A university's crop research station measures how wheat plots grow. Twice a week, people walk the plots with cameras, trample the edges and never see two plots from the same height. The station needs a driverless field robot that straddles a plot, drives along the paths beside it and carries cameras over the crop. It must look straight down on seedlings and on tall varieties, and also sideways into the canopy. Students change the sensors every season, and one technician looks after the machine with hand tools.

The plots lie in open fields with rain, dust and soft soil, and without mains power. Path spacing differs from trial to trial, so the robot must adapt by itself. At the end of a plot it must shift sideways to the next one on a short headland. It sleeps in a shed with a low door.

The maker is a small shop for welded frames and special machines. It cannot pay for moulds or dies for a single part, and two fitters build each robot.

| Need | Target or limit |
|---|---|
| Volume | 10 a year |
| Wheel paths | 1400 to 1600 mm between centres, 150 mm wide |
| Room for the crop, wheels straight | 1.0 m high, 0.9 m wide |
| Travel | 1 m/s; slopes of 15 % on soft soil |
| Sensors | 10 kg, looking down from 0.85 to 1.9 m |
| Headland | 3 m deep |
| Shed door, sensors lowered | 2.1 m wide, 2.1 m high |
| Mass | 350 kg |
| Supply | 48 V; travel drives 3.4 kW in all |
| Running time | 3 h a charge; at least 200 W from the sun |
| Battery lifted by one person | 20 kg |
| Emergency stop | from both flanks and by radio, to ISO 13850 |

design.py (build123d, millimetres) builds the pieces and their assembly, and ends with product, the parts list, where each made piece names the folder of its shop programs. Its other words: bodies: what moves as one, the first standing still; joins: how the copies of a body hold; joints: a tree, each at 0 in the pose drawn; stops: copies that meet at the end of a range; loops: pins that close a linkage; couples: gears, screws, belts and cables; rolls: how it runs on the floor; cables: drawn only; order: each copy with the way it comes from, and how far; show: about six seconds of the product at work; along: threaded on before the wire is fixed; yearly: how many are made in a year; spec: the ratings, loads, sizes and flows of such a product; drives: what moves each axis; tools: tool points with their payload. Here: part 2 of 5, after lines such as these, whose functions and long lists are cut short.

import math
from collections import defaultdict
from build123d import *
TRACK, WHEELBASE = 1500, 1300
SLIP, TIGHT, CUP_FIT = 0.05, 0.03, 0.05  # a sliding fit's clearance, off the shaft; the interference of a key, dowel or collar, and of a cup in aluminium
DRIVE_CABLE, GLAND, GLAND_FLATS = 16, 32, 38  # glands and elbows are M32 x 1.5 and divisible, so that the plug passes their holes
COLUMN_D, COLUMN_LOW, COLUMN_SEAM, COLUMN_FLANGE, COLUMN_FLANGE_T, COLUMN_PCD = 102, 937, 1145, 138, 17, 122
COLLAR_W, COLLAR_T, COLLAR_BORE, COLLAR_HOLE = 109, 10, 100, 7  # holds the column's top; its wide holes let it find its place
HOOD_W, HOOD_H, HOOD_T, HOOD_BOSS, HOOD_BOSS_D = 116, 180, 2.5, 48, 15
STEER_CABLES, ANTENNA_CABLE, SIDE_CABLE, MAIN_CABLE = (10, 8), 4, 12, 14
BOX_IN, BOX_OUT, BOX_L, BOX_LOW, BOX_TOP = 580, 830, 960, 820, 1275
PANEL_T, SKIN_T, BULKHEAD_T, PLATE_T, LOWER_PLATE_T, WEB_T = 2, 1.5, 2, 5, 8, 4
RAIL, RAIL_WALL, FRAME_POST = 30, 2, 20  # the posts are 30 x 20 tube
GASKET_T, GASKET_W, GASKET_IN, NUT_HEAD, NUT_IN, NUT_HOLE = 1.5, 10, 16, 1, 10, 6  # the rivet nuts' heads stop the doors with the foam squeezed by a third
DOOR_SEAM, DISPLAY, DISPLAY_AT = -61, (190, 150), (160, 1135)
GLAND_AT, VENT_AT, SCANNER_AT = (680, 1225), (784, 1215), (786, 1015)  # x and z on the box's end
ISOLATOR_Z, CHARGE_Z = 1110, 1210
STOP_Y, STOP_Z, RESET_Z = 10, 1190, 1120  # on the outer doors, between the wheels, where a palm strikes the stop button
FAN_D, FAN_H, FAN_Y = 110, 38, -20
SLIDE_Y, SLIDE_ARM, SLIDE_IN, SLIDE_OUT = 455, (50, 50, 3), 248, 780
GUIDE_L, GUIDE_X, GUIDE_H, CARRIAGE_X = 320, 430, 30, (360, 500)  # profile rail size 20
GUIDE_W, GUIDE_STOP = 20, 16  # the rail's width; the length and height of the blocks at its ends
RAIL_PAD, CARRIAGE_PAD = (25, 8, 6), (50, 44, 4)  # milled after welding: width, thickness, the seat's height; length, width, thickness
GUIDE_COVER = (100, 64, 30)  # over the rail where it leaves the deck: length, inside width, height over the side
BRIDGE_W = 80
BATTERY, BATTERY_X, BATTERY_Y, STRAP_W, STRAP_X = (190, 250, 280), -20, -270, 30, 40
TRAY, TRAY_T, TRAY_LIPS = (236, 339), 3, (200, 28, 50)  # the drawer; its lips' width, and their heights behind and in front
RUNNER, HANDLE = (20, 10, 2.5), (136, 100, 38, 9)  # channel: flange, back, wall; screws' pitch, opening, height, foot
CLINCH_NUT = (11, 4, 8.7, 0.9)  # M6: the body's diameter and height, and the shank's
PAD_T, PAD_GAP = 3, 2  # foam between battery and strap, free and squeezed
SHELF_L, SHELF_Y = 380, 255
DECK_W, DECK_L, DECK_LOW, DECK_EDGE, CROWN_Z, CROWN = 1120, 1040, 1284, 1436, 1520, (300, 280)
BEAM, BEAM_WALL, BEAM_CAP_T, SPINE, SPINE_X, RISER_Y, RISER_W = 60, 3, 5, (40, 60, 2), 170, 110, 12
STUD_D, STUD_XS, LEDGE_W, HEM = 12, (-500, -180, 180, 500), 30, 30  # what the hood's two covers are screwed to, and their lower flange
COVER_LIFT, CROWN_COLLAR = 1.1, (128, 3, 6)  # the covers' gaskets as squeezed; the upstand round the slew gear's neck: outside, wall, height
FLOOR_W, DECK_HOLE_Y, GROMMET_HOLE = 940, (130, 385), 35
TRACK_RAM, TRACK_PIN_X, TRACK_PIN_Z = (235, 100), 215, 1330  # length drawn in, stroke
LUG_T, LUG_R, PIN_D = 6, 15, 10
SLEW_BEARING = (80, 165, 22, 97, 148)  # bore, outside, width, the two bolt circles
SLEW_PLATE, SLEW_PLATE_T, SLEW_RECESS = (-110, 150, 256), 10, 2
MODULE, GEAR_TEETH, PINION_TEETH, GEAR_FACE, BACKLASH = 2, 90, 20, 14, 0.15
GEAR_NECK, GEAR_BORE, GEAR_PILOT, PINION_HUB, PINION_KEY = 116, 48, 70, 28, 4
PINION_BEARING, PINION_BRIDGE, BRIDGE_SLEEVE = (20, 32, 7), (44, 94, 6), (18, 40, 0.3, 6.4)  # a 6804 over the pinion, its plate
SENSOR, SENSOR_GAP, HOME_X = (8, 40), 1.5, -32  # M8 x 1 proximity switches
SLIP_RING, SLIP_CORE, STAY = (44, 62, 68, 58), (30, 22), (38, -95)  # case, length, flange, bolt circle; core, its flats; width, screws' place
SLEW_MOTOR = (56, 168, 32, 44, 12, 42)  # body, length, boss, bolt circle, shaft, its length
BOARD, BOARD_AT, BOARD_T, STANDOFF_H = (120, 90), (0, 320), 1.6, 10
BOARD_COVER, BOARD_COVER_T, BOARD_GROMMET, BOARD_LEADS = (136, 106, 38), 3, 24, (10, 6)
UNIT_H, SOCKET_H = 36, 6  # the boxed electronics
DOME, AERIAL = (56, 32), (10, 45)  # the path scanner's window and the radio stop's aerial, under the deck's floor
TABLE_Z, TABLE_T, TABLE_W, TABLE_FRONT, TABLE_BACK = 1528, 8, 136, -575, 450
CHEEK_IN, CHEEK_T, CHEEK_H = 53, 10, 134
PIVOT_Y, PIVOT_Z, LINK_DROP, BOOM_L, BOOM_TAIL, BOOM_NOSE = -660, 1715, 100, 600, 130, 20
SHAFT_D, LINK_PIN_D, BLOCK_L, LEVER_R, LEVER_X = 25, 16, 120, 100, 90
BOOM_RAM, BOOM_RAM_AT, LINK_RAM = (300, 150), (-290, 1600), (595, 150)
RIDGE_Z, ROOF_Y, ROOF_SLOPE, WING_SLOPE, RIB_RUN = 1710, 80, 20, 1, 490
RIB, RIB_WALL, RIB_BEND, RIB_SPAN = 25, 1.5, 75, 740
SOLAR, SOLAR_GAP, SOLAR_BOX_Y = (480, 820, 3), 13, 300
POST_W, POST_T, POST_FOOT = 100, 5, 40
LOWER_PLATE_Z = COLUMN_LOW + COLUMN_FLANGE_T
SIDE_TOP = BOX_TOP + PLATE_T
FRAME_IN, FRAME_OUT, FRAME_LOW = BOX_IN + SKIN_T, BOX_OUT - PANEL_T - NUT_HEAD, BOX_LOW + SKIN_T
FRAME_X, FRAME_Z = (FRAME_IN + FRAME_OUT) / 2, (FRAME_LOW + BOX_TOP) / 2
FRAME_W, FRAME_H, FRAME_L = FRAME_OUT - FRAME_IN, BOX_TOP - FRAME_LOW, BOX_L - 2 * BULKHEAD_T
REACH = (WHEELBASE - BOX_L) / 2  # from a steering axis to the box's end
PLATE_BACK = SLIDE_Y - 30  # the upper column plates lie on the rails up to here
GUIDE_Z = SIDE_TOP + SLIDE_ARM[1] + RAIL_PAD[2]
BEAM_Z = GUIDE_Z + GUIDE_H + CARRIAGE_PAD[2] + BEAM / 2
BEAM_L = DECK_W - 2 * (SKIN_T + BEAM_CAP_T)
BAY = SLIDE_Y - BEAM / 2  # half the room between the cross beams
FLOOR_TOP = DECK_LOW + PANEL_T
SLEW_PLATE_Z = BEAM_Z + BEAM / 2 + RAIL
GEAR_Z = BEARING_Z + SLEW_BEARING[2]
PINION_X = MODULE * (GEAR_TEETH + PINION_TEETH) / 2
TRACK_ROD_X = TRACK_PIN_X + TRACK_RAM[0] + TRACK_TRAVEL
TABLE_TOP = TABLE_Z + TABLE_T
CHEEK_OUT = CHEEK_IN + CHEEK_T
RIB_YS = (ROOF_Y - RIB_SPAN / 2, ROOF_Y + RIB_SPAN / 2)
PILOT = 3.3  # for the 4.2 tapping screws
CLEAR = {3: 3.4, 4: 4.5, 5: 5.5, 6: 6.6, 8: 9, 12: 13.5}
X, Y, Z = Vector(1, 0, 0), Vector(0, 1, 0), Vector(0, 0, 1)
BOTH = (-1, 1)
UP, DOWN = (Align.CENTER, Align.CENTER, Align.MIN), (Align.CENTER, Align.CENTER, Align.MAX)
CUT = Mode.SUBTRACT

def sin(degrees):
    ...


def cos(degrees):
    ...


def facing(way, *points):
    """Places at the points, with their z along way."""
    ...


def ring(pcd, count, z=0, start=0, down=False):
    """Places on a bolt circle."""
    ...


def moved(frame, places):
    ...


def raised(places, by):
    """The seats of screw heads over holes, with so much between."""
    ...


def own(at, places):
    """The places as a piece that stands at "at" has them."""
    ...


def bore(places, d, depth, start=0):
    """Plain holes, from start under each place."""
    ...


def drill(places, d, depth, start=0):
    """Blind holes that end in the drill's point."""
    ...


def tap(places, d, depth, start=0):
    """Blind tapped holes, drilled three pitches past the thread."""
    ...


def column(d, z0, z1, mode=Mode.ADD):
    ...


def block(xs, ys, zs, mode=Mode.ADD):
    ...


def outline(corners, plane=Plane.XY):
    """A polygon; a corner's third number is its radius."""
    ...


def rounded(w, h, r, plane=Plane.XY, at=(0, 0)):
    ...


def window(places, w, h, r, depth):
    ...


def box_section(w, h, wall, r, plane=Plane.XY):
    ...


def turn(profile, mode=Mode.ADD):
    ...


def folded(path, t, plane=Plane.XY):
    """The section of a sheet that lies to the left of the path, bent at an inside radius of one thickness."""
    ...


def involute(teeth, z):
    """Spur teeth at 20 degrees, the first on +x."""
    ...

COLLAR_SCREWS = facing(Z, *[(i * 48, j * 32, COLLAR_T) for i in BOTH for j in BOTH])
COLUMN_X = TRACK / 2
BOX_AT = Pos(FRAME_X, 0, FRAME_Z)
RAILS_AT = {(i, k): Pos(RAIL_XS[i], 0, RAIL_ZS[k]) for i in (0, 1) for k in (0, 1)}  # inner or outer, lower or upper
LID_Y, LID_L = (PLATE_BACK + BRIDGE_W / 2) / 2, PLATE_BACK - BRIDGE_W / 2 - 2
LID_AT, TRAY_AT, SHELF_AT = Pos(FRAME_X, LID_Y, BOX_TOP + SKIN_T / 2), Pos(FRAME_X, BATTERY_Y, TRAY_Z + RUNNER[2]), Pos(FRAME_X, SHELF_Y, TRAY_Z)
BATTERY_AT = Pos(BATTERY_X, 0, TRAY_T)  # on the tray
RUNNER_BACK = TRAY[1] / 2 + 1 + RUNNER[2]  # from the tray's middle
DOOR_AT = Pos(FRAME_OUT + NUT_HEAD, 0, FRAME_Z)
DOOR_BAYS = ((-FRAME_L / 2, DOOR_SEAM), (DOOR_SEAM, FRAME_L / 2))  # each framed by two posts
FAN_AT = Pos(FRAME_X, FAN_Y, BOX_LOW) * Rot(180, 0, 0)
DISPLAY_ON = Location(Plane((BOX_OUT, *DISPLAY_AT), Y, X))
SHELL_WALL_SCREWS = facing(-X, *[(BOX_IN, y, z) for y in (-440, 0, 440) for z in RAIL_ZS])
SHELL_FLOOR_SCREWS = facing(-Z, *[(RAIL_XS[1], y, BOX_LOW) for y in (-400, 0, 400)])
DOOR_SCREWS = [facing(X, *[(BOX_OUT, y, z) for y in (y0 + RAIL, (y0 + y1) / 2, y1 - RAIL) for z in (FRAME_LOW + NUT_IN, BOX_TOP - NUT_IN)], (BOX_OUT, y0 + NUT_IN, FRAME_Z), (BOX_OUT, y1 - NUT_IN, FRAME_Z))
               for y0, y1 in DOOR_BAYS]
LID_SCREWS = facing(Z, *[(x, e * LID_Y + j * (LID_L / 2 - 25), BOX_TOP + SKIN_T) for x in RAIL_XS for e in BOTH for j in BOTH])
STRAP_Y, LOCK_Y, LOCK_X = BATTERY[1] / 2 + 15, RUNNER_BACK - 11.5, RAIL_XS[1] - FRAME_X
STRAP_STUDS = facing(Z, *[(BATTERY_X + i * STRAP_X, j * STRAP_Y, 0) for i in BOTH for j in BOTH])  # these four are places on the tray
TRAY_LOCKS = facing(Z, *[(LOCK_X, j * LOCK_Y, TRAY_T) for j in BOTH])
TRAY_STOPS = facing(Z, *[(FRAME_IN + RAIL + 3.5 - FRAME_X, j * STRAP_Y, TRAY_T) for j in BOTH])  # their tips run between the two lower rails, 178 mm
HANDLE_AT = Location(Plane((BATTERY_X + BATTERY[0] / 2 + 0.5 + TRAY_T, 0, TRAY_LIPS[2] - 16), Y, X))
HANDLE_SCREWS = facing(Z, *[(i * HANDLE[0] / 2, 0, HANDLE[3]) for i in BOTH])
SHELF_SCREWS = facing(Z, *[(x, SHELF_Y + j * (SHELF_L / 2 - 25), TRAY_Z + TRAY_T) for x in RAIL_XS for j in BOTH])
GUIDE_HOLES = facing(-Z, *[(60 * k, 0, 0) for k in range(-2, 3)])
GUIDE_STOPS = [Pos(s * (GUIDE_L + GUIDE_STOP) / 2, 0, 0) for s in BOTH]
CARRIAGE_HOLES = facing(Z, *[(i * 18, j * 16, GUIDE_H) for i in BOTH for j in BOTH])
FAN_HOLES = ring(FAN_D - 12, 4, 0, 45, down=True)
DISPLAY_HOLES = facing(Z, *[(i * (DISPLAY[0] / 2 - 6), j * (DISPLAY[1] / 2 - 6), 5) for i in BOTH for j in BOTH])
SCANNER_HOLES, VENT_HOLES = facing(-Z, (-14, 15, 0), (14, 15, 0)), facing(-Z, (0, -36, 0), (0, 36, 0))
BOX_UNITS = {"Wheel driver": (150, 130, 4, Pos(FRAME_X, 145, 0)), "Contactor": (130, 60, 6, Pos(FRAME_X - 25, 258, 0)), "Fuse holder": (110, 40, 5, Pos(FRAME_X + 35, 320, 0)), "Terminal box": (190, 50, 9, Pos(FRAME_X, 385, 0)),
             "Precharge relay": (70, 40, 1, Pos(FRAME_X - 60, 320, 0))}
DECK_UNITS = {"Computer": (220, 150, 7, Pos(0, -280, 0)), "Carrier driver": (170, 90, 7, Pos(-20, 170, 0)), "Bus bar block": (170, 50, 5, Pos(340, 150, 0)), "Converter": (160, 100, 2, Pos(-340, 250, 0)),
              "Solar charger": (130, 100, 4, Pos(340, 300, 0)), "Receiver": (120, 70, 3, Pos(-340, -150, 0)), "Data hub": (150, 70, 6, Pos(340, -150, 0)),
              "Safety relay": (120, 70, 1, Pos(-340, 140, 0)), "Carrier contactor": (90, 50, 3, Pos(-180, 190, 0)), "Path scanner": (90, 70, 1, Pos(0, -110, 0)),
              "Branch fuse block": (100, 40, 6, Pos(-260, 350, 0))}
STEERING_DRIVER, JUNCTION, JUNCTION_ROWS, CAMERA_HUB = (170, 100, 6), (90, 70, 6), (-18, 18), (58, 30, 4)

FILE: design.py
STEERING_DRIVER_AT = [Pos(s * 340, -290, 0) for s in BOTH]


def on_end(end, x, z):
    """A place on the outside of the box's front (-1) or rear (1), with its y upward."""
    return Location(Plane((x, end * BOX_L / 2, z), X * -end, Y * end))


def on_door(z):
    return facing(X, (BOX_OUT, STOP_Y, z))[0]


def unit_holes(length, width):
    """A boxed unit's tapped holes, in its underside."""
    return facing(-Z, *([(i * (length / 2 - 10), j * (width / 2 - 10), 0) for i in BOTH for j in BOTH] if width > 70 else [(i * (length / 2 - 10), 0, 0) for i in BOTH]))


def unit_sockets(length, count, y=0):
    return [Vector((k - (count - 1) / 2) * (length - 6) / count, y, UNIT_H + SOCKET_H) for k in range(count)]


def boxed_unit(length, width, count, *_, rows=(0,)):
    with BuildPart() as part:
        extrude(rounded(length, width, 4), amount=UNIT_H)
        for s in BOTH if width > 70 else ():
            with Locations(*[(0, s * y, UNIT_H) for y in range(20, width // 2 - 4, 9)]):
                Box(length, 5, 12, mode=CUT)  # cooling fins
        with Locations(*[p for y in rows for p in unit_sockets(length, count, y)]):
            Cylinder(min(11, (length - 6) / count / 2 - 1), SOCKET_H, align=DOWN)
        bore(unit_holes(length, width), 4, 9)
    return part.part


def box_rail(i, k):
    """Drilled for the tapping screws and rivet nuts that meet it; grip is what lies under the screws' heads."""
    with BuildPart() as part:
        extrude(box_section(RAIL, RAIL, RAIL_WALL, 2 * RAIL_WALL, Plane.XZ), amount=FRAME_L / 2, both=True)
        for screws, d, grip in ((SHELL_WALL_SCREWS + SHELL_FLOOR_SCREWS, PILOT, SKIN_T), (sum(DOOR_SCREWS, []), NUT_HOLE, PANEL_T + NUT_HEAD), (LID_SCREWS, PILOT, SKIN_T),
                                (moved(TRAY_AT, TRAY_LOCKS), 5, TRAY_T + RUNNER[2]), (SHELF_SCREWS, PILOT, TRAY_T)):
            if places := [p for p in own(RAILS_AT[i, k], screws) if abs(p.position.X) < RAIL and abs(p.position.Z) < RAIL]:
                bore(places, d, RAIL_WALL, grip)
    return part.part


def make_lower_inner_rail():
    return box_rail(0, 0)


def make_lower_outer_rail():
    return box_rail(1, 0)


def make_upper_inner_rail():
    return box_rail(0, 1)


def make_upper_outer_rail():
    return box_rail(1, 1)


def bulkhead_at(end):
    return Pos(FRAME_X, end * (BOX_L - BULKHEAD_T) / 2, FRAME_Z)


def bulkhead(end):
    spot = lambda *at: own(bulkhead_at(end), [on_end(end, *at)])
    with BuildPart() as part:
        extrude(rounded(FRAME_W, FRAME_H, 2 * RAIL_WALL, Plane.XZ), amount=BULKHEAD_T / 2, both=True)
        bore(spot(*GLAND_AT), GLAND + 0.3, BULKHEAD_T)
        if end < 0:
            window(spot(*VENT_AT), 44, 56, 5, BULKHEAD_T)
            bore(spot(*SCANNER_AT), 12, BULKHEAD_T)
            bore(moved(spot(*VENT_AT)[0], VENT_HOLES) + moved(spot(*SCANNER_AT)[0], SCANNER_HOLES), CLEAR[4], BULKHEAD_T, -BULKHEAD_T)
        else:
            bore([p for z in (ISOLATOR_Z, CHARGE_Z) for p in spot(SCANNER_AT[0], z)], 22.3, BULKHEAD_T)  # 22 mm panel devices
    return part.part


def make_scanner_bulkhead():
    return bulkhead(-1)


def make_switch_bulkhead():
    return bulkhead(1)


def make_corner_post():
    """With the door posts, it takes the thrust of a lower column plate into the rails."""
    with BuildPart() as part:
        extrude(box_section(FRAME_POST, RAIL, RAIL_WALL, 2 * RAIL_WALL), amount=FRAME_H / 2 - RAIL, both=True)
    return part.part


def make_door_post():
    with BuildPart() as part:
        add(make_corner_post())
        bore(facing(X, (FRAME_POST / 2, NUT_IN - RAIL / 2, 0)), NUT_HOLE, RAIL_WALL)
    return part.part


def make_rivet_nut():
    """Its head on z = 0."""
    with BuildPart() as part:
        turn([(2.35, NUT_HEAD), (4.5, NUT_HEAD), (4.5, 0), (2.95, 0), (2.95, -10, 0.4), (2, -10), (2, -5.5), (2.35, -5.5)])  # as sold, without the collar that setting folds behind the wall
    return part.part


def make_upper_column_plate():
    half, inner, outer, back = HOOD_W / 2 + 7, FRAME_IN - COLUMN_X, FRAME_OUT - COLUMN_X, WHEELBASE / 2 - PLATE_BACK
    with BuildPart() as part:
        extrude(outline([(-half, -half, 12), (half, -half, 12), (half, REACH - 60), (outer, REACH), (outer, back, 3), (inner, back, 3), (inner, REACH - 8, 6), (-half, REACH - 40, 40)]), amount=PLATE_T / 2, both=True)
        Hole((COLUMN_D + 1) / 2)
        with GridLocations(2 * HOOD_BOSS, 2 * HOOD_BOSS, 2, 2):
            Hole(CLEAR[4] / 2)
        bore(COLLAR_SCREWS, 6, 2 * COLLAR_T)
    return part.part


def make_lower_column_plate():
    """Waisted on the inboard side, where the drive's cable swings in at full lock."""
    half, inner, outer = COLUMN_FLANGE / 2 + 4, FRAME_IN - COLUMN_X, FRAME_OUT - COLUMN_X
    with BuildPart() as part:
        extrude(outline([(-half, -half, half - 1), (half, -half, half - 1), (outer, REACH), (inner, REACH), (inner, REACH - 10, 4), (-18, REACH - 22, 16), (-18, 82, 20), (-half, 48, 40)]), amount=LOWER_PLATE_T / 2, both=True)
        Hole((COLUMN_D + 1.5) / 2)  # wide, so that the column finds the upper plate's hole after welding
        with PolarLocations(COLUMN_PCD / 2, 6):
            Hole(8 / 2)
    return part.part


def make_column_web():
    half, near = (BOX_TOP - LOWER_PLATE_Z - LOWER_PLATE_T) / 2, COLUMN_FLANGE / 2 + 8
    waist = [(near, half), (near, half - 12, 8), (REACH - 35, half - 110, 60)]
    with BuildPart() as part:
        extrude(outline([(REACH, half), *waist, *[(p[0], -p[1], *p[2:]) for p in waist[::-1]], (REACH, -half)], Plane.YZ), amount=WEB_T / 2, both=True)
    return part.part


def make_slide_arm():
    w, h, wall = SLIDE_ARM
    with BuildPart() as part:
        extrude(box_section(w, h, wall, 2 * wall, Plane.YZ.offset(SLIDE_IN - GUIDE_X)), amount=SLIDE_OUT - SLIDE_IN)
        bore(moved(Pos(0, 0, h / 2 - wall), GUIDE_HOLES), CLEAR[6], wall)
        bore(moved(Pos(0, 0, -h / 2), GUIDE_HOLES), 12, wall)  # for the key
        bore(moved(Pos(0, 0, h / 2), GUIDE_STOPS), 8, wall)  # the tips of the stops' screws pass
    return part.part


def make_rail_pad():
    """Both pads of a side are milled in one set-up, and their shoulders set the rails parallel."""
    w, t, seat = RAIL_PAD
    half, near = GUIDE_L / 2 + GUIDE_STOP, -GUIDE_W / 2 - 1
    with BuildPart() as part:
        block((-half, half), (near, near + w), (0, t))
        block((-half, half), (near, GUIDE_W / 2), (seat, t), CUT)
        bore(GUIDE_HOLES, CLEAR[6], seat)
        bore(raised(GUIDE_STOPS, seat), 6, seat)
    return part.part


def make_guide_stop():
    """It keeps the carriages on their rail when the actuator is unpinned."""
    with BuildPart() as part:
        Box(GUIDE_STOP, GUIDE_W, GUIDE_STOP, align=UP)
        Hole(CLEAR[6] / 2)
    return part.part


def guide_section(play):
    side = [(10 + play, -play), (10 + play, 8), (7.3 + play, 10), (7.3 + play, 12), (10 + play, 14), (10 + play, 16.6 + play), (9.1, 17.5 + play)]
    return outline(side + [(-y, z) for y, z in side[::-1]], Plane.YZ)


def make_guide_rail():
    with BuildPart() as part:
        extrude(guide_section(0), amount=GUIDE_L / 2, both=True)
        bore(GUIDE_HOLES, 6, 10)
    return part.part


def make_guide_carriage():
    with BuildPart() as part:
        block((-25.25, 25.25), (-22, 22), (4.6, GUIDE_H))
        block((-38.75, 38.75), (-21, 21), (4.6, GUIDE_H - 1.5))
        extrude(guide_section(0.05), amount=40, both=True, mode=CUT)
        bore(CARRIAGE_HOLES, 5, 6)
    return part.part


def make_bridge():
    with BuildPart() as part:
        extrude(rounded(FRAME_W, BRIDGE_W, 3), amount=PLATE_T)
    return part.part


def make_side_lug():
    """About its pin."""
    foot, near, far = SIDE_TOP - TRACK_PIN_Z, FRAME_IN + 18 - TRACK_ROD_X, FRAME_X + 50 - TRACK_ROD_X
    with BuildPart() as part:
        extrude(outline([(-LUG_R, LUG_R, 14), (-LUG_R, -LUG_R, 14), (35, -LUG_R, 20), (near, foot), (far, foot), (far, foot + 12, 6), (near, LUG_R, 40)], Plane.XZ), amount=LUG_T / 2, both=True)
        bore(facing(Y, (0, LUG_T / 2, 0)), PIN_D, LUG_T)
    return part.part


def make_box_shell():
    with BuildPart() as part:
        path = [(BOX_IN - FRAME_X, FRAME_H / 2), (BOX_IN - FRAME_X, BOX_LOW - FRAME_Z), (FRAME_W / 2, BOX_LOW - FRAME_Z)]
        extrude(folded(path, SKIN_T, Plane.XZ), amount=BOX_L / 2, both=True)
        bore(own(BOX_AT, SHELL_WALL_SCREWS + SHELL_FLOOR_SCREWS), CLEAR[4], SKIN_T)
        bore(own(BOX_AT, [FAN_AT]), 76, SKIN_T)
        bore(own(BOX_AT, moved(FAN_AT, FAN_HOLES)), CLEAR[4], SKIN_T, -SKIN_T)
    return part.part


def make_box_lid():
    with BuildPart() as part:
        extrude(rounded(FRAME_W + 2 * PANEL_T, LID_L, 3), amount=SKIN_T / 2, both=True)
        Hole(GROMMET_HOLE / 2)
        bore([p for p in own(LID_AT, LID_SCREWS) if abs(p.position.Y) < LID_L / 2], CLEAR[4], SKIN_T)
    return part.part


def door(y0, y1, screws, buttons=(), display=False):
    low, high = BOX_LOW - FRAME_Z, FRAME_H / 2 - 0.5  # under the lids' edge
    with BuildPart() as part:
        extrude(rounded(y1 - y0, high - low, 4, Plane.YZ, ((y0 + y1) / 2, (low + high) / 2)), amount=PANEL_T)
        bore(own(DOOR_AT, screws), CLEAR[4], PANEL_T)
        for z in buttons:
            bore(own(DOOR_AT, [on_door(z)]), 22.3, PANEL_T)
        if display:
            window(own(DOOR_AT, [DISPLAY_ON]), DISPLAY[0] - 22, DISPLAY[1] - 22, 3, PANEL_T)
            bore(own(DOOR_AT, moved(DISPLAY_ON, DISPLAY_HOLES)), CLEAR[3], PANEL_T, 5)
    return part.part


def make_battery_door():
    return door(-BOX_L / 2, DOOR_SEAM - 1, DOOR_SCREWS[0])


def make_plain_door():
    return door(DOOR_SEAM + 1, BOX_L / 2, DOOR_SCREWS[1], [STOP_Z])


def make_display_door():
    return door(DOOR_SEAM + 1, BOX_L / 2, DOOR_SCREWS[1], [STOP_Z, RESET_Z], display=True)


def gasket(y0, y1):
    """A ring on the frame, inside the door's screws, at its free thickness."""
    with BuildPart() as part:
        for inset, r, mode in ((GASKET_IN, 12, Mode.ADD), (GASKET_IN + GASKET_W, 2, CUT)):
            extrude(rounded(y1 - y0 - 2 * inset, FRAME_H - 2 * inset, r, Plane.YZ, ((y0 + y1) / 2, 0)), amount=GASKET_T, mode=mode)
    return part.part


def make_battery_door_gasket():
    return gasket(*DOOR_BAYS[0])


def make_door_gasket():
    return gasket(*DOOR_BAYS[1])


def make_runner():
    """A channel about its back, open toward +y. A thumb screw's collar passes the upper flange, and clamps the tray on the lower."""
    flange, back, wall = RUNNER
    locks = facing(Z, *[(i * LOCK_X, RUNNER_BACK - LOCK_Y, back / 2) for i in BOTH])
    with BuildPart() as part:
        block((-TRAY[0] / 2, TRAY[0] / 2), (0, flange), (-back / 2, back / 2))
        block((-TRAY[0], TRAY[0]), (wall, flange), (wall - back / 2, back / 2 - wall), CUT)
        bore(locks, 11, wall)
        bore(locks, 5, back)
    return part.part


def make_battery_tray():
    """Its wings run in the two channels, and its lips hold the battery between them."""
    (x, y), (lip, behind, before) = (v / 2 for v in TRAY), TRAY_LIPS
    back, front = (BATTERY_X + s * (BATTERY[0] / 2 + 0.5 + TRAY_T) for s in BOTH)
    relief, near, far = lip / 2 + TRAY_T, back + 3 * TRAY_T, front - 3 * TRAY_T
    wing = [(near, relief), (-x, relief, 3), (-x, y, 5), (x, y, 3), (x, relief, 3), (far, relief)]
    with BuildPart() as part:
        extrude(folded([(back, behind), (back, 0), (front, 0), (front, before)], TRAY_T, Plane.XZ), amount=lip / 2, both=True)
        extrude(outline(wing + [(p[0], -p[1], *p[2:]) for p in wing[::-1]]), amount=TRAY_T)
        window([BATTERY_AT], 120, 170, 20, TRAY_T)
        bore(raised(STRAP_STUDS, TRAY_T), 5, TRAY_T)
        bore(TRAY_LOCKS, CLEAR[5], TRAY_T)
        bore(TRAY_STOPS, CLINCH_NUT[2], TRAY_T)
        bore(moved(HANDLE_AT, HANDLE_SCREWS), 5, TRAY_T, HANDLE[3])
    return part.part


def make_drawer_handle():
    pitch, opening, high, foot = HANDLE
    inner, outer, end = opening / 2, opening / 2 + 10, pitch / 2 + 10
    half = [(inner, high - 10, 6), (inner, 0), (end, 0), (end, foot, 2), (outer, foot), (outer, high, 12)]
    with BuildPart() as part:
        extrude(outline(half + [(-p[0], *p[1:]) for p in half[::-1]], Plane.XZ), amount=9, both=True)
        bore(HANDLE_SCREWS, CLEAR[5], foot)
    return part.part


def make_clinch_nut():
    d, h, shank, deep = CLINCH_NUT
    with BuildPart() as part:
        column(d, 0, h)
        column(shank, -deep, 0)
        Hole(6 / 2)
    return part.part


def make_thumb_screw():
    with BuildPart() as part:
        turn([(0, -8), (2.5, -8, 0.5), (2.5, 0), (5, 0), (5, 7.5), (10, 7.5, 0.5), (10, 11.5, 0.5), (0, 11.5)])
    return part.part


STRAP_HALF, STRAP_END, STRAP_H = BATTERY[1] / 2 + 0.5, STRAP_Y + 10, BATTERY[2] + PAD_GAP


def make_battery_strap():
    half, end = STRAP_HALF, STRAP_END
    with BuildPart() as part:
        extrude(folded([(-end, 0), (-half, 0), (-half, STRAP_H), (half, STRAP_H), (half, 0), (end, 0)], PANEL_T, Plane.XZ), amount=STRAP_W / 2, both=True)
        bore(facing(Z, *[(s * STRAP_Y, 0, PANEL_T) for s in BOTH]), CLEAR[5], PANEL_T)
    return part.part


def make_battery_pad():
    with BuildPart() as part:
        extrude(rounded(BATTERY[1] - 20, STRAP_W, 3), amount=PAD_T)
    return part.part


def make_battery():
    with BuildPart() as part:
        Box(*BATTERY, align=UP)
        fillet(part.edges(), 6)
        with Locations(BATTERY_SOCKET):
            Cylinder(12, SOCKET_H, align=DOWN)
        top = Plane.YZ.shift_origin((0, 0, BATTERY[2]))
        extrude(outline([(-60, 0), (-60, 36, 12), (60, 36, 12), (60, 0), (50, 0), (50, 27, 6), (-50, 27, 6), (-50, 0)], top), amount=10, both=True)  # its carrying handle
    return part.part


BATTERY_SOCKET = Vector(BATTERY[0] / 2 - 20, BATTERY[1] / 2 - 30, BATTERY[2] + SOCKET_H)


def make_shelf():
    with BuildPart() as part:
        extrude(rounded(FRAME_W - 4, SHELF_L, 4), amount=TRAY_T)
        bore(own(SHELF_AT, SHELF_SCREWS), CLEAR[4], TRAY_T)
        bore([Pos(-FRAME_X, -SHELF_Y, 0) * at * p for length, width, _, at in BOX_UNITS.values() for p in unit_holes(length, width)], CLEAR[4], TRAY_T)
    return part.part


def make_filter_fan():
    with BuildPart() as part:
        turn([(0, 0), (FAN_D / 2, 0), (FAN_D / 2, FAN_H, 8), (0, FAN_H)])
        column(74, 0, FAN_H - 3, CUT)
        column(34, 2, FAN_H - 3)
        with Locations(*[p * Rot(50, 0, 0) for p in ring(50, 7, 14)]):
            Box(21, 18, 1.5)
        for d in (44, 56, 68):
            with BuildSketch(Plane.XY.offset(FAN_H - 3)) as slots:
                Circle(d / 2 + 2)
                Circle(d / 2 - 2, mode=CUT)
                Rectangle(80, 4, mode=CUT)
            extrude(slots.sketch, amount=3, mode=CUT)
        bore(FAN_HOLES, 4, 9)
    return part.part


def make_vent():
    with BuildPart() as part:
        extrude(rounded(60, 84, 5), amount=10)
        window(facing(-Z, (0, 0, 0)), 44, 56, 5, 6)
        with Locations((0, 0, 8)):
            with GridLocations(1, 8, 1, 7):
                Box(44, 3.5, 4, mode=CUT)
        bore(VENT_HOLES, 4, 9)
    return part.part


def make_scanner():
    with BuildPart() as part:
        extrude(rounded(64, 50, 6, at=(0, 8)), amount=62)
        fillet(part.edges().group_by(Axis.Z)[-1], 5)
        column(11, -10, 0)
        bore(SCANNER_HOLES, 4, 9)
    return part.part


def make_scanner_window():
    with BuildPart() as part:
        with Locations(*facing(-Y, (0, -17, 32))):
            Cone(28, 24, 30, align=UP)
    return part.part


def make_display():
    with BuildPart() as part:
        extrude(rounded(*DISPLAY, 5), amount=5)
        extrude(rounded(DISPLAY[0] - 23, DISPLAY[1] - 23, 3), amount=-32)
        window(facing(Z, (0, 0, 5)), DISPLAY[0] - 34, DISPLAY[1] - 40, 1, 1)
        bore(DISPLAY_HOLES, CLEAR[3], 5)
    return part.part


STEM_D, STOP_TRAVEL = 14, 5


def panel_device(collar, travel=None):
    """A device for a 22.3 hole: its collar on z = 0, its threaded barrel behind; travel: that of its handle."""
    with BuildPart() as part:
        turn([(0, -45), (10, -45), (10, -13), (11, -13, 0.5), (11, 0), (collar / 2, 0), (collar / 2, 10, 1.5), (0, 10)])
        column(STEM_D + 0.2, 0, 10, CUT)
        if travel:
            column(STEM_D + 3.2, -3 - travel, 0, CUT)
    return part.part


def stem(top):
    column(STEM_D + 3, -3, 0)
    column(STEM_D, 0, top)


def make_reset_button():
    """A piezo button, without a moving part."""
    with BuildPart() as part:
        turn([(0, -25), (10, -25), (10, -13), (11, -13, 0.5), (11, 0), (14, 0), (14, 3, 1), (0, 3)])
    return part.part


def make_stop_head():
    with BuildPart() as part:
        stem(20)
        column(40, 20, 36)
        fillet(part.edges().group_by(Axis.Z)[-1], 7)
    return part.part


def make_isolator_knob():
    with BuildPart() as part:
        stem(10.1)
        column(34, 10.1, 16)
        extrude(rounded(10, 48, 4, Plane.XY.offset(16)), amount=14)
    return part.part


BUNDLE = [(STEER_CABLES[0], 0, -7), (STEER_CABLES[1], 5, 5), (ANTENNA_CABLE, -6, 6)]  # the cables in a steering grommet, each with its place
POWER_BUNDLE = [(SIDE_CABLE, 0, -5), (6, 0, 9)]  # a side's power and solar leads; its stop and data leads lie like the steering's


def grommet(hole, panel, cables):
    """It grips its cables; the panel lies under z = 0."""
    r = hole / 2
    with BuildPart() as part:
        turn([(0, 2), (r + 3, 2, 1), (r + 3, 0), (r, 0), (r, -panel), (r + 1, -panel), (r + 1, -panel - 0.8), (r - 0.5, -panel - 3), (0, -panel - 3)])
        for d, x, y in cables:
            bore(facing(Z, (x, y, 2)), d, panel + 5)
    return part.part


# ---------------------------------------------------------------- deck
BEAM_AT, FLOOR_AT, SLEW_PLATE_AT = Pos(0, 0, BEAM_Z), Pos(0, 0, DECK_LOW), Pos(0, 0, SLEW_PLATE_Z)
RISER_AT, HOOD_EDGE_AT = Pos(0, RISER_Y, SLEW_PLATE_Z - RAIL / 2), Pos(0, 0, DECK_EDGE - SKIN_T)
PINION_AT = Pos(PINION_X, 0, SLEW_PLATE_Z)
PINION_BRIDGE_AT = PINION_AT * Pos(0, 0, SLEW_PLATE_T + BRIDGE_SLEEVE[1])
BRIDGE_SCREWS = facing(-Z, *[(0, j * 36, 0) for j in BOTH])
HOME_AT = facing(-Z, (HOME_X, 0, GEAR_Z - 4 - SENSOR_GAP))[0]
COVER_UP = Pos(0, 0, COVER_LIFT)
GUIDE_COVER_TOP = GUIDE_Z + GUIDE_STOP + 10
CARRIAGE_SCREWS = [Pos(s * x, 0, GUIDE_Z + CARRIAGE_PAD[2] + BEAM_WALL) * p for s in BOTH for x in CARRIAGE_X for p in CARRIAGE_HOLES]  # for a beam at y = 0
FLOOR_SCREWS = facing(-Y, *[(x, BAY - NUT_HEAD - PANEL_T, BEAM_Z) for x in (-430, -80, 80, 430)])  # the rear row
FASCIA_SCREWS = facing(X, *[(DECK_W / 2, e * SLIDE_Y + j * 14, BEAM_Z) for e in BOTH for j in BOTH])  # on the right
DECK_GROMMETS = {e * y: Location(Plane((DECK_W / 2, e * y, BEAM_Z), Y, X)) for e in BOTH for y in DECK_HOLE_Y}
STUD_L = DECK_L / 2 - SKIN_T - SLIDE_Y - BEAM / 2
HOOD_RISE, HOOD_RUN = CROWN_Z - DECK_EDGE, DECK_L / 2 - SKIN_T - CROWN[1] / 2
SLOPE_L = math.hypot(HOOD_RISE, HOOD_RUN)
SLOPE_AT = Location(Plane((0, DECK_L / 2 - SKIN_T, DECK_EDGE - SKIN_T), -X, (0, HOOD_RISE, HOOD_RUN)))  # the rear cover's underside, y up the slope
COVER_STUD_SCREWS = facing(Y, *[(x, DECK_L / 2, BEAM_Z) for x in STUD_XS])
LEDGE_SCREWS = facing(Z, *[(i * x, up, SKIN_T) for i in BOTH for x, up in ((CROWN[0] / 2 - 20, SLOPE_L - LEDGE_W / 2), ((DECK_W + CROWN[0]) / 4 - 25, SLOPE_L / 2))])
SLEW_PLATE_SCREWS = facing(Z, *[(x, j * RISER_Y, SLEW_PLATE_Z + SLEW_PLATE_T) for x in (-90, 0, 90) for j in BOTH])
OUTER_RING_SCREWS = ring(SLEW_BEARING[4], 10, SLEW_BEARING[2] - 5.4, 18)
SLEW_MOTOR_HOLES = ring(SLEW_MOTOR[3], 4, 0, 45)
BOARD_HOLES = facing(Z, *[(i * (BOARD[0] / 2 - 5), j * (BOARD[1] / 2 - 5), 0) for i in BOTH for j in BOTH])
BOARD_ON = Pos(*BOARD_AT, DECK_LOW + STANDOFF_H)
BOARD_PLUGS = [Vector(36 * k, y, BOARD_T) for y in (-22, 22) for k in (-1, 0, 1)]  # left box, safety relay, right box; supply, carrier contactor, computer
BOARD_COVER_AT = Pos(*BOARD_AT, FLOOR_TOP)
BOARD_COVER_SCREWS = facing(-Z, *[(i * (BOARD_COVER[0] / 2 + 8), j * 30, -PANEL_T) for i in BOTH for j in BOTH])
BOARD_GROMMETS = facing(Z, *[(p.X, p.Y, BOARD_COVER[2]) for p in BOARD_PLUGS])
PINION_KEY_TOP = SLEW_MOTOR[4] / 2 + 1.5
PINION_SCREW = facing(X, (PINION_KEY_TOP + 6, 0, 23))  # on the key
SLIP_RING_AT, STAY_AT = Pos(0, 0, TABLE_Z + 4), Pos(0, 0, SLEW_PLATE_Z - PANEL_T)
SLIP_CORE_END = SLEW_PLATE_Z - 10
SLIP_RING_SCREWS = ring(SLIP_RING[3], 3, 4)
STAY_SCREWS = facing(-Z, *[(STAY[1], j * 10, SLEW_PLATE_Z - PANEL_T) for j in BOTH])


def deck_units():
    return [(name, *unit) for name, unit in DECK_UNITS.items()] + [("Steering driver", *STEERING_DRIVER, at) for at in STEERING_DRIVER_AT]


def make_cross_beam():
    """The rear one; the front one is turned round."""
    with BuildPart() as part:
        extrude(box_section(BEAM, BEAM, BEAM_WALL, 2 * BEAM_WALL, Plane.YZ), amount=BEAM_L / 2, both=True)
        bore(own(BEAM_AT, CARRIAGE_SCREWS), CLEAR[5], BEAM_WALL)
        bore(own(BEAM_AT, CARRIAGE_SCREWS), 10, BEAM_WALL, BEAM_WALL - BEAM)  # for the key
        bore(own(Pos(0, SLIDE_Y, BEAM_Z), FLOOR_SCREWS), NUT_HOLE, BEAM_WALL, PANEL_T + NUT_HEAD)
    return part.part


def make_carriage_pad():
    """All eight are milled level and drilled in one set-up; the face for the carriage lies on z = 0."""
    with BuildPart() as part:
        Box(*CARRIAGE_PAD, align=UP)
        bore(CARRIAGE_HOLES, CLEAR[5], GUIDE_H)
    return part.part


def make_beam_cap():
    with BuildPart() as part:
        extrude(rounded(BEAM - 2, BEAM - 2, 2 * BEAM_WALL - 1, Plane.YZ), amount=BEAM_CAP_T)
        bore([p for p in own(Pos(BEAM_L / 2, SLIDE_Y, BEAM_Z), FASCIA_SCREWS) if abs(p.position.Y) < BEAM], 5, BEAM_CAP_T, SKIN_T)
    return part.part


def make_spine():
    with BuildPart() as part:
        extrude(box_section(*SPINE, 2 * SPINE[2], Plane.XZ), amount=BAY, both=True)
    return part.part


def make_riser():
    with BuildPart() as part:
        Box(2 * SPINE_X + SPINE[0] - 10, RISER_W, RAIL)
        tap([p for p in own(RISER_AT, SLEW_PLATE_SCREWS) if abs(p.position.Y) < RAIL], 6, 13, SLEW_PLATE_T)
    return part.part


def make_cover_stud():
    with BuildPart() as part:
        column(STUD_D, 0, STUD_L)
        tap(facing(Z, (0, 0, STUD_L)), 5, 10)
    return part.part


def make_deck_lug():
    """About its pin; it lies against the side and the underside of a spine."""
    side, under = SPINE_X + SPINE[0] / 2 - TRACK_PIN_X, BEAM_Z - SPINE[1] / 2 - TRACK_PIN_Z
    with BuildPart() as part:
        extrude(outline([(LUG_R, -LUG_R, 14), (LUG_R, under, 10), (side + 12, under + SPINE[1] - 6), (side, under + SPINE[1] - 6), (side, under), (side - SPINE[0] + 6, under), (side - SPINE[0] + 6, under - 12, 6), (-LUG_R, -LUG_R, 14)], Plane.XZ), amount=LUG_T / 2, both=True)
        bore(facing(Y, (0, LUG_T / 2, 0)), PIN_D, LUG_T)
    return part.part


def make_deck_floor():
    high, half, wall, low = BEAM_Z + 12 - DECK_LOW, FLOOR_W / 2, BAY - NUT_HEAD, 20
    with BuildPart() as part:
        extrude(folded([(-wall, high), (-wall, 0), (wall, 0), (wall, high)], PANEL_T, Plane.YZ), amount=half - 4 * PANEL_T, both=True)
        extrude(folded([(-half, low), (-half, 0), (half, 0), (half, low)], PANEL_T, Plane.XZ), amount=wall - 4 * PANEL_T, both=True)
        for s in BOTH:
            block((s * (SPINE_X - 23), s * (SPINE_X + 23)), (-BAY, BAY), (BEAM_Z - SPINE[1] / 2 - 3 - DECK_LOW, high), CUT)  # round the spines
        bore(own(FLOOR_AT, FLOOR_SCREWS + moved(Rot(0, 0, 180), FLOOR_SCREWS)), CLEAR[4], PANEL_T)
        bore([at * p for _, length, width, _, at in deck_units() for p in unit_holes(length, width)], CLEAR[4], PANEL_T)
        bore(moved(Pos(*BOARD_AT, PANEL_T), BOARD_HOLES), 4.2, PANEL_T)  # clinch standoffs
        bore(own(FLOOR_AT, moved(BOARD_COVER_AT, BOARD_COVER_SCREWS)), CLEAR[4], PANEL_T)
        for name, (d, _) in (("Path scanner", DOME), ("Safety relay", AERIAL)):
            bore([DECK_UNITS[name][3] * Pos(0, 0, PANEL_T)], d + 2, PANEL_T)
    return part.part


def through_floor(name, d, length):
    """A boxed unit with a window or an aerial that stands out under the floor."""
    with BuildPart() as part:
        column(d, -length, 0)
        fillet(part.edges().group_by(Axis.Z)[0], 0.4 * d)
        add(boxed_unit(*DECK_UNITS[name]))
    return part.part


def make_board_cover():
    """Its four feet stand on the floor, and keep the gasket from being crushed."""
    length, width, high = BOARD_COVER
    with BuildPart() as part:
        extrude(rounded(length, width, 6, Plane.XY.offset(COVER_LIFT)), amount=high - COVER_LIFT)
        for place in BOARD_COVER_SCREWS:
            x, y, _ = place.position
            block((x, 0), (y - 6, y + 6), (3, 16))
            with Locations((x, y)):
                Cylinder(6, 16, align=UP)
        extrude(rounded(length - 2 * BOARD_COVER_T, width - 2 * BOARD_COVER_T, 3), amount=high - BOARD_COVER_T, mode=CUT)
        bore(BOARD_COVER_SCREWS, PILOT, 12, PANEL_T)
        bore(BOARD_GROMMETS, BOARD_GROMMET, BOARD_COVER_T)
    return part.part

def make_board_gasket():
    with BuildPart() as part:
        for grow, r, mode in ((3, 8, Mode.ADD), (-2 * BOARD_COVER_T - 3, 2, CUT)):
            extrude(rounded(BOARD_COVER[0] + grow, BOARD_COVER[1] + grow, r), amount=GASKET_T, mode=mode)
    return part.part


def hood_panel(out, half, crown_out, crown_half, plane, hem=0):
    """A fascia and its slope of the pyramid, out from the middle along the plane's x. The undersides meet at the hips."""
    rise, run = CROWN_Z - DECK_EDGE, out - crown_out
    slope = Plane(plane.from_local_coords((out, 0)), plane.z_dir, plane.x_dir * rise + plane.y_dir * run)
    length, relief, low = math.hypot(rise, run), 3, DECK_LOW - DECK_EDGE + SKIN_T * (2 if hem else 1)
    inward = 1 if slope.y_dir.Z > 0 else -1
    with BuildPart() as part:
        extrude(folded([(crown_out, rise), (out, 0), (out, low)] + [(out - hem, low)] * bool(hem), SKIN_T, plane), amount=half, both=True)
        for s in BOTH:
            start = relief * length / (half - crown_half)
            hip = [(s * (half - relief), inward * start), (s * crown_half, inward * length), (s * crown_half, inward * (length + 5)), (s * (half + 1), inward * (length + 5)), (s * (half + 1), inward * start)]
            extrude(outline(hip, slope), amount=2 * SKIN_T, both=True, mode=CUT)
            extrude(outline([(out - 10, -relief), (out + 5, -relief), (out + 5, 10), (out - 10, 10)], plane.offset(s * (half - relief))), amount=s * 5, mode=CUT)
    return part.part


def make_hood_front():
    """A cover, drawn for the rear; it comes off with the turret in place."""
    with BuildPart() as part:
        add(hood_panel(DECK_L / 2 - SKIN_T, DECK_W / 2 - SKIN_T - 0.5, CROWN[1] / 2, CROWN[0] / 2 - 0.5, Plane.YZ, HEM))
        window([HOOD_EDGE_AT.inverse() * SLOPE_AT * Pos(0, SLOPE_L, 2 * SKIN_T)], 2 * CROWN[0], 1, 0.2, 4 * SKIN_T)  # a seam at the crown
        bore(own(COVER_UP * HOOD_EDGE_AT, COVER_STUD_SCREWS), CLEAR[5], SKIN_T)
        bore(own(HOOD_EDGE_AT, moved(SLOPE_AT, LEDGE_SCREWS)), CLEAR[4], SKIN_T)
    return part.part


def ledge(t, hole):
    """A strip along both hips and the crown, under a cover's edge."""
    hip = lambda up: DECK_W / 2 - SKIN_T - (DECK_W / 2 - SKIN_T - CROWN[0] / 2) * up / SLOPE_L
    inset = 1 if t > 0 else 0
    foot, top, across = LEDGE_W, SLOPE_L - LEDGE_W, 1.5 * LEDGE_W
    half = [(hip(SLOPE_L - inset) - inset, SLOPE_L - inset), (hip(foot) - inset, foot), (hip(foot) - across, foot, 5), (hip(top) - across, top, 20)]
    with BuildPart() as part:
        extrude(outline(half + [(-p[0], *p[1:]) for p in half[::-1]]), amount=t)
        bore(own(SLOPE_AT, moved(COVER_UP * SLOPE_AT, LEDGE_SCREWS)), hole, 2 * (SKIN_T + PANEL_T))
    return part.part


def make_hood_ledge():
    return ledge(-PANEL_T, PILOT)


def make_hood_gasket():
    return ledge(GASKET_T, 6)


def make_hood_side():
    low, out, side = DECK_LOW - DECK_EDGE + SKIN_T, DECK_W / 2 - SKIN_T, (DECK_W / 2 - 3, DECK_W / 2 + 1)
    near, far = 20, BAY - 2
    with BuildPart() as part:
        add(hood_panel(out, DECK_L / 2 - SKIN_T, CROWN[0] / 2, CROWN[1] / 2, Plane.XZ))
        block(side, (-far, far), (low, low + 10), CUT)
        for e in BOTH:
            flange = folded([(out, low + 10), (out, low + SKIN_T), (FLOOR_W / 2 + 3, low + SKIN_T)], SKIN_T, Plane.XZ.offset(e * near))
            extrude(flange, amount=e * (far - near), dir=-Y)  # closes the deck's underside beside its floor
            block(side, (e * far, e * (SLIDE_Y + GUIDE_COVER[1] / 2)), (low, GUIDE_COVER_TOP - DECK_EDGE + SKIN_T), CUT)  # the slide arms pass
        block(side, (-near, near), (low, TRACK_PIN_Z + LUG_R + 5 - DECK_EDGE), CUT)  # and the side's lug
        bore(own(HOOD_EDGE_AT, FASCIA_SCREWS), CLEAR[5], SKIN_T)
        bore(own(HOOD_EDGE_AT, DECK_GROMMETS.values()), GROMMET_HOLE, SKIN_T)
    return part.part


def make_hood_crown():
    with BuildPart() as part:
        Box(*CROWN, SKIN_T, align=UP)
        Hole(CROWN_COLLAR[0] / 2 - CROWN_COLLAR[1])
    return part.part


def make_crown_collar():
    """It stands under the turntable's disc, and keeps the crown's water from the gears."""
    d, wall, high = CROWN_COLLAR
    with BuildPart() as part:
        column(d, 0, high)
        Hole(d / 2 - wall)
    return part.part


def make_guide_cover():
    """About the top of its inside, where it meets the hood."""
    length, width, foot = GUIDE_COVER
    low = SIDE_TOP + foot - GUIDE_COVER_TOP
    with BuildPart() as part:
        extrude(folded([(-width / 2, low), (-width / 2, 0), (width / 2, 0), (width / 2, low)], SKIN_T, Plane.YZ), amount=length)
    return part.part


SLEW_PLATE_BORE = 134  # clears the bearing's inner ring


def make_slew_plate():
    x0, x1, width = SLEW_PLATE
    top = Pos(0, 0, SLEW_PLATE_T)
    with BuildPart() as part:
        extrude(rounded(x1 - x0, width, 10, at=((x0 + x1) / 2, 0)), amount=SLEW_PLATE_T)
        Hole(SLEW_PLATE_BORE / 2)
        bore([top], SLEW_BEARING[1] + 0.1, SLEW_RECESS)
        bore([top * Pos(PINION_X, 0)], SLEW_MOTOR[2] + 0.1, SLEW_PLATE_T)
        bore(moved(top * Pos(PINION_X, 0), SLEW_MOTOR_HOLES), CLEAR[5], SLEW_PLATE_T)
        bore(ring(SLEW_BEARING[4], 10, SLEW_PLATE_T, 18), 5, SLEW_PLATE_T)
        bore(own(SLEW_PLATE_AT, SLEW_PLATE_SCREWS), CLEAR[6], SLEW_PLATE_T)
        bore(own(SLEW_PLATE_AT, STAY_SCREWS), 4, SLEW_PLATE_T, PANEL_T)
        bore(moved(Pos(PINION_X, 0), BRIDGE_SCREWS), CLEAR[6], SLEW_PLATE_T)
    return part.part


def make_pinion_bridge():
    """It carries the pinion's outer bearing, so that the motor's shaft takes little but torque."""
    with BuildPart() as part:
        extrude(rounded(*PINION_BRIDGE[:2], 10), amount=PINION_BRIDGE[2])
        Hole((PINION_BEARING[1] + SLIP) / 2)  # the outer ring is set in retaining compound
        bore(BRIDGE_SCREWS, 6, PINION_BRIDGE[2])
    return part.part


def make_pinion_bearing_inner():
    d, _, w = PINION_BEARING
    with BuildPart() as part:
        turn([(d / 2, 0, 0.3), (d / 2 + 1.9, 0), (d / 2 + 1.9, w), (d / 2, w, 0.3)])
    return part.part


def make_pinion_bearing_outer():
    """With the balls and seals."""
    d, od, w = PINION_BEARING
    with BuildPart() as part:
        turn([(d / 2 + 2, 0), (od / 2, 0, 0.3), (od / 2, w, 0.3), (d / 2 + 2, w)])
    return part.part


def make_slew_outer_ring():
    d, od, w, *_ = SLEW_BEARING
    track = (d + od) / 4 + 1
    with BuildPart() as part:
        turn([(track, 0), (od / 2, 0, 1), (od / 2, w, 1), (track, w), (track, w / 2 + 6), (track + 6, w / 2), (track, w / 2 - 6)])
        bore(OUTER_RING_SCREWS, CLEAR[5], w)
        bore(OUTER_RING_SCREWS, 9.5, 5.4, -5.4)
    return part.part


def make_slew_inner_ring():
    d, od, w, pcd, _ = SLEW_BEARING
    track = (d + od) / 4 + 0.9
    with BuildPart() as part:
        turn([(d / 2, 0, 1), (track - 0.4, 0), (track - 0.4, w / 2 - 6.4), (track + 6, w / 2), (track - 0.4, w / 2 + 6.4), (track - 0.4, w), (d / 2, w, 1)])
        bore(ring(pcd, 10, w, 18), 5, w)
    return part.part


GEAR_H, GEAR_TIP, PINION_TIP = TABLE_Z - GEAR_Z, MODULE * (GEAR_TEETH + 2) / 2, MODULE * (PINION_TEETH + 2) / 2
GEAR_TEETH_Z = (2, 2 + GEAR_FACE)
SLEW_GEAR = [(GEAR_BORE / 2, -4, 1), ((SLEW_BEARING[0] - SLIP) / 2, -4, 0.5), ((SLEW_BEARING[0] - SLIP) / 2, 0), (GEAR_NECK / 2 - 1, 0), (GEAR_NECK / 2 - 1, GEAR_TEETH_Z[0]), (GEAR_TIP, GEAR_TEETH_Z[0]), (GEAR_TIP, GEAR_TEETH_Z[1]),
             (GEAR_NECK / 2, GEAR_TEETH_Z[1]), (GEAR_NECK / 2, GEAR_H, 0.5), (GEAR_PILOT / 2, GEAR_H), (GEAR_PILOT / 2, GEAR_H + 4, 0.5), (GEAR_BORE / 2, GEAR_H + 4, 1)]
PINION_TEETH_Z = (GEAR_Z + 1 - SLEW_PLATE_Z, GEAR_Z + GEAR_FACE + 3 - SLEW_PLATE_Z)
PINION_SEAT = SLEW_PLATE_T + BRIDGE_SLEEVE[1] + (PINION_BRIDGE[2] - PINION_BEARING[2]) / 2
PINION_TOP, PINION_JOURNAL = PINION_SEAT + PINION_BEARING[2], (PINION_BEARING[0] + 0.01) / 2  # k5
PINION = [(SLEW_MOTOR[4] / 2, 15, 0.5), (PINION_HUB / 2, 15, 0.5), (PINION_HUB / 2, PINION_TEETH_Z[0]), (PINION_TIP, PINION_TEETH_Z[0]), (PINION_TIP, PINION_TEETH_Z[1]),
          (11.5, PINION_TEETH_Z[1]), (11.5, PINION_SEAT), (PINION_JOURNAL, PINION_SEAT), (PINION_JOURNAL, PINION_TOP, 0.5), (SLEW_MOTOR[4] / 2, PINION_TOP, 0.5)]


def toothed(profile, teeth, zs):
    """A turned blank whose rim is cut back to the roots and given its teeth."""
    root, inside = MODULE * (teeth / 2 - 1.25) - 1, min(p[0] for p in profile)
    with BuildPart() as rim:
        extrude(involute(teeth, zs[0]), amount=zs[1] - zs[0])
        Hole(inside + 2)
    turn([(min(p[0], root), *p[1:]) for p in profile])
    add(rim.part)


def make_slew_gear():
    with BuildPart() as part:
        toothed(SLEW_GEAR, GEAR_TEETH, GEAR_TEETH_Z)
        bore(ring(SLEW_BEARING[3], 10, GEAR_H, 18), CLEAR[5], GEAR_H)
        tap(ring(SLIP_RING[3], 3, GEAR_H + 4), 3, 8)
        drill(facing(-Z, (HOME_X, 0, -4)), 6.1, 3)  # for the magnet, which lies over the home switch with the boom straight ahead
    return part.part


def make_slew_pinion():
    with BuildPart() as part:
        toothed(PINION, PINION_TEETH, PINION_TEETH_Z)
        block((0, PINION_KEY_TOP + 0.3), (-PINION_KEY / 2, PINION_KEY / 2), (0, PINION_TOP), CUT)
        bore(PINION_SCREW, 5, 12, -2)
    return part.part


def make_slew_motor():
    d, length, boss, _, shaft, _ = SLEW_MOTOR
    with BuildPart() as part:
        turn([(0, -length), (d / 2 - 4, -length, 1), (d / 2 - 4, 15 - length), (d / 2 - 2, 15 - length), (d / 2 - 2, -62), (d / 2, -62, 0.5), (d / 2, 0, 0.5), (boss / 2, 0), (boss / 2, 4, 0.5), (0, 4)])
        column(shaft + 0.2, -10, 4, CUT)
        column(shaft + 6.2, -14.1, -9.9, CUT)
        bore(SLEW_MOTOR_HOLES, 5, 10)
    return part.part


def make_slew_motor_shaft():
    *_, shaft, length = SLEW_MOTOR
    with BuildPart() as part:
        column(shaft - 0.02, -10, length)
        column(shaft + 6, -14, -10)
        block((0, PINION_KEY_TOP), (-PINION_KEY / 2, PINION_KEY / 2), (16, length - 1))  # DIN 6885 A 4 x 4 x 25
    return part.part


def make_slip_ring():
    """Its case, which turns with the gear; the flange lies on z = 0."""
    d, length, flange, _ = SLIP_RING
    with BuildPart() as part:
        turn([(0, 4), (flange / 2, 4, 0.5), (flange / 2, 0), (d / 2, 0), (d / 2, -length, 1), (0, -length)])
        column(SLIP_CORE[0] + 0.2, -length, -10, CUT)
        column(SLIP_CORE[0] + 6.2, -40.1, -9.9, CUT)
        bore(SLIP_RING_SCREWS, CLEAR[3], 4)
    return part.part


def make_slip_ring_core():
    d, flats = SLIP_CORE
    end = SLIP_CORE_END - SLIP_RING_AT.position.Z
    with BuildPart() as part:
        column(d, end, -40)
        column(d + 6, -40, -10)
        for j in BOTH:
            block((-d, d), (j * flats / 2, j * d), (end, end + 14), CUT)
    return part.part


def make_slip_ring_stay():
    """A fork that keeps the core from turning and lets it float."""
    (half, back), slot, tip = (STAY[0] / 2, STAY[1] - 10), SLIP_CORE[1] / 2 + 0.3, SLIP_CORE[0] / 2
    side = [(back, half, 4), (tip, half, 2), (tip, slot, 2), (-tip - 3, slot, 2)]
    with BuildPart() as part:
        extrude(outline(side + [(x, -y, r) for x, y, r in side[::-1]]), amount=PANEL_T)
        bore(own(STAY_AT, STAY_SCREWS), CLEAR[4], PANEL_T)
        bore(facing(Z, (HOME_X, 0, PANEL_T)), SENSOR[0] + 0.5, PANEL_T)
    return part.part


def make_stop_board():
    with BuildPart() as part:
        extrude(rounded(*BOARD, 3), amount=BOARD_T)
        bore(moved(Pos(0, 0, BOARD_T), BOARD_HOLES), 3.2, BOARD_T)
    return part.part


# linear actuators: the rear pin lies along y through the origin, the rod points to +z
FORK, RAM_FLOOR, RAM_NUT, ROD_D, RAM_MOTOR_Y = 22, 62, 12, 20, 39


def fork(z, way):
    """An actuator's end, slotted for a lug."""
    extrude(outline([(-FORK / 2, z + way * 38), (-FORK / 2, z - way * 12, 10), (FORK / 2, z - way * 12, 10), (FORK / 2, z + way * 38)], Plane.XZ), amount=FORK / 2, both=True)
    block((-FORK, FORK), (-LUG_T / 2 - 0.5, LUG_T / 2 + 0.5), (z - way * 13, z + way * 28), CUT)
    bore(facing(Y, (0, FORK / 2, z)), PIN_D, FORK)


def ram_bore(stroke, end):
    column(26, RAM_FLOOR, RAM_FLOOR + RAM_NUT + stroke, CUT)
    column(ROD_D + 0.2, RAM_FLOOR, end, CUT)


def ram_case(length, stroke):
    with BuildPart() as part:
        fork(0, 1)
        extrude(rounded(44, 44 + RAM_MOTOR_Y, 21, Plane.XY.offset(30), (0, RAM_MOTOR_Y / 2)), amount=28)
        column(34, 58, length - 42)
        with Locations((0, RAM_MOTOR_Y, 58)):
            Cylinder(19, 85, align=UP)
        ram_bore(stroke, length)
    return part.part


def ram_rod(length):
    """About the rear pin, drawn in."""
    with BuildPart() as part:
        fork(length, -1)
        column(ROD_D, RAM_FLOOR, length - 38)
        column(25.8, RAM_FLOOR, RAM_FLOOR + RAM_NUT)
    return part.part


def eye(z, way):
    extrude(outline([(-14, z + way * 24), (-14, z - way * 14, 13), (14, z - way * 14, 13), (14, z + way * 24)], Plane.XZ), amount=ROD_D / 2, both=True)
    bore(facing(Y, (0, ROD_D / 2, z)), LINK_PIN_D, ROD_D)


LINK_MOTOR = 260  # the motor lies in line, behind the screw


def make_link_case():
    length, stroke = LINK_RAM
    with BuildPart() as part:
        eye(0, 1)
        turn([(0, 24), (18, 24, 2), (18, LINK_MOTOR, 1), (16, LINK_MOTOR), (16, length - 70, 2), (0, length - 70)])
        column(26, LINK_MOTOR + RAM_FLOOR, LINK_MOTOR + RAM_FLOOR + RAM_NUT + stroke, CUT)
        column(ROD_D + 0.2, LINK_MOTOR + RAM_FLOOR, length, CUT)
    return part.part


def make_link_rod():
    with BuildPart() as part:
        eye(LINK_RAM[0], -1)
        column(ROD_D, LINK_MOTOR + RAM_FLOOR, LINK_RAM[0] - 24)
        column(25.8, LINK_MOTOR + RAM_FLOOR, LINK_MOTOR + RAM_FLOOR + RAM_NUT)
    return part.part


PIN_GROOVE = FORK + 0.2


def make_clevis_pin():
    """Its head on z = 0."""
    r = (PIN_D - 0.05) / 2
    with BuildPart() as part:
        turn([(0, 3), (7.5, 3, 0.6), (7.5, 0), (r, 0), (r, -PIN_GROOVE), (4, -PIN_GROOVE), (4, -PIN_GROOVE - 1.05), (r, -PIN_GROOVE - 1.05), (r, -PIN_GROOVE - 4, 0.8), (0, -PIN_GROOVE - 4)])
    return part.part


def make_e_clip():
    with BuildPart() as part:
        with BuildSketch():
            Circle(8)
            Circle(4, mode=CUT)
            with Locations((8, 0)):
                Rectangle(16, 6.8, mode=CUT)
        extrude(amount=1)
    return part.part


# ---------------------------------------------------------------- turret and roof: places about the slew axis
TABLE_AT, CHEEK_AT = Pos(0, 0, TABLE_Z), Pos(0, 0, TABLE_TOP)
PIVOT_AT, LINK_PIVOT_AT = Pos(0, PIVOT_Y, PIVOT_Z), Pos(0, PIVOT_Y, PIVOT_Z - LINK_DROP)
RAM_LUG_AT, JUNCTION_AT = Pos(LEVER_X, BOOM_RAM_AT[0], TABLE_TOP), Pos(0, -150, TABLE_TOP)
POSTS_AT = [Pos(0, RIB_YS[0] + RIB / 2, TABLE_TOP), Pos(0, RIB_YS[1] - RIB / 2, TABLE_TOP) * Rot(0, 0, 180)]
TABLE_SCREWS = ring(SLEW_BEARING[3], 10, TABLE_TOP, 18)
CHEEK_YS = (-550, -430, -200, -80, 80, 200, 380)
CHEEK_SCREWS = facing(-Z, *[(s * (CHEEK_IN + CHEEK_T / 2), y, TABLE_Z) for s in BOTH for y in CHEEK_YS])
RAM_LUG_SCREWS = facing(Z, (26, 0, LUG_T), (26, 45, LUG_T))
POST_FOOT_SCREWS = facing(Z, *[(s * 32, 16, POST_T) for s in BOTH])
POST_RIB_SCREWS = facing(Y, *[(s * 40, POST_T, RIDGE_Z - 40 * sin(ROOF_SLOPE) / cos(ROOF_SLOPE) - TABLE_TOP) for s in BOTH])
ENCODER_AT = Location(Plane((-CHEEK_OUT, PIVOT_Y, PIVOT_Z), Y, -X))
ENCODER_HOLES = facing(Z, (-22, 0, 6), (22, 0, 6))
SOLAR_HOLES = facing(Z, *[(i * (SOLAR[0] / 2 - 60), j * RIB_SPAN / 2, SOLAR[2]) for i in BOTH for j in BOTH])
RIDGE_AT = Pos(0, 0, RIDGE_Z)
VALLEY = Rot(0, ROOF_SLOPE, 0) * Pos(RIB_RUN, 0, 0) * Rot(0, WING_SLOPE - ROOF_SLOPE, 0)
# the four panels about the ridge, each with the end (y) at which its junction box sits
SOLAR_AT = [(Rot(0, 0, 90 - 90 * s) * at, s * end) for s in BOTH for at, end in (
    (Rot(0, ROOF_SLOPE, 0) * Pos(RIB_RUN - SOLAR_GAP - SOLAR[0] / 2, 0, RIB / 2), -1), (VALLEY * Pos(SOLAR_GAP + SOLAR[0] / 2, 0, RIB / 2), 1))]
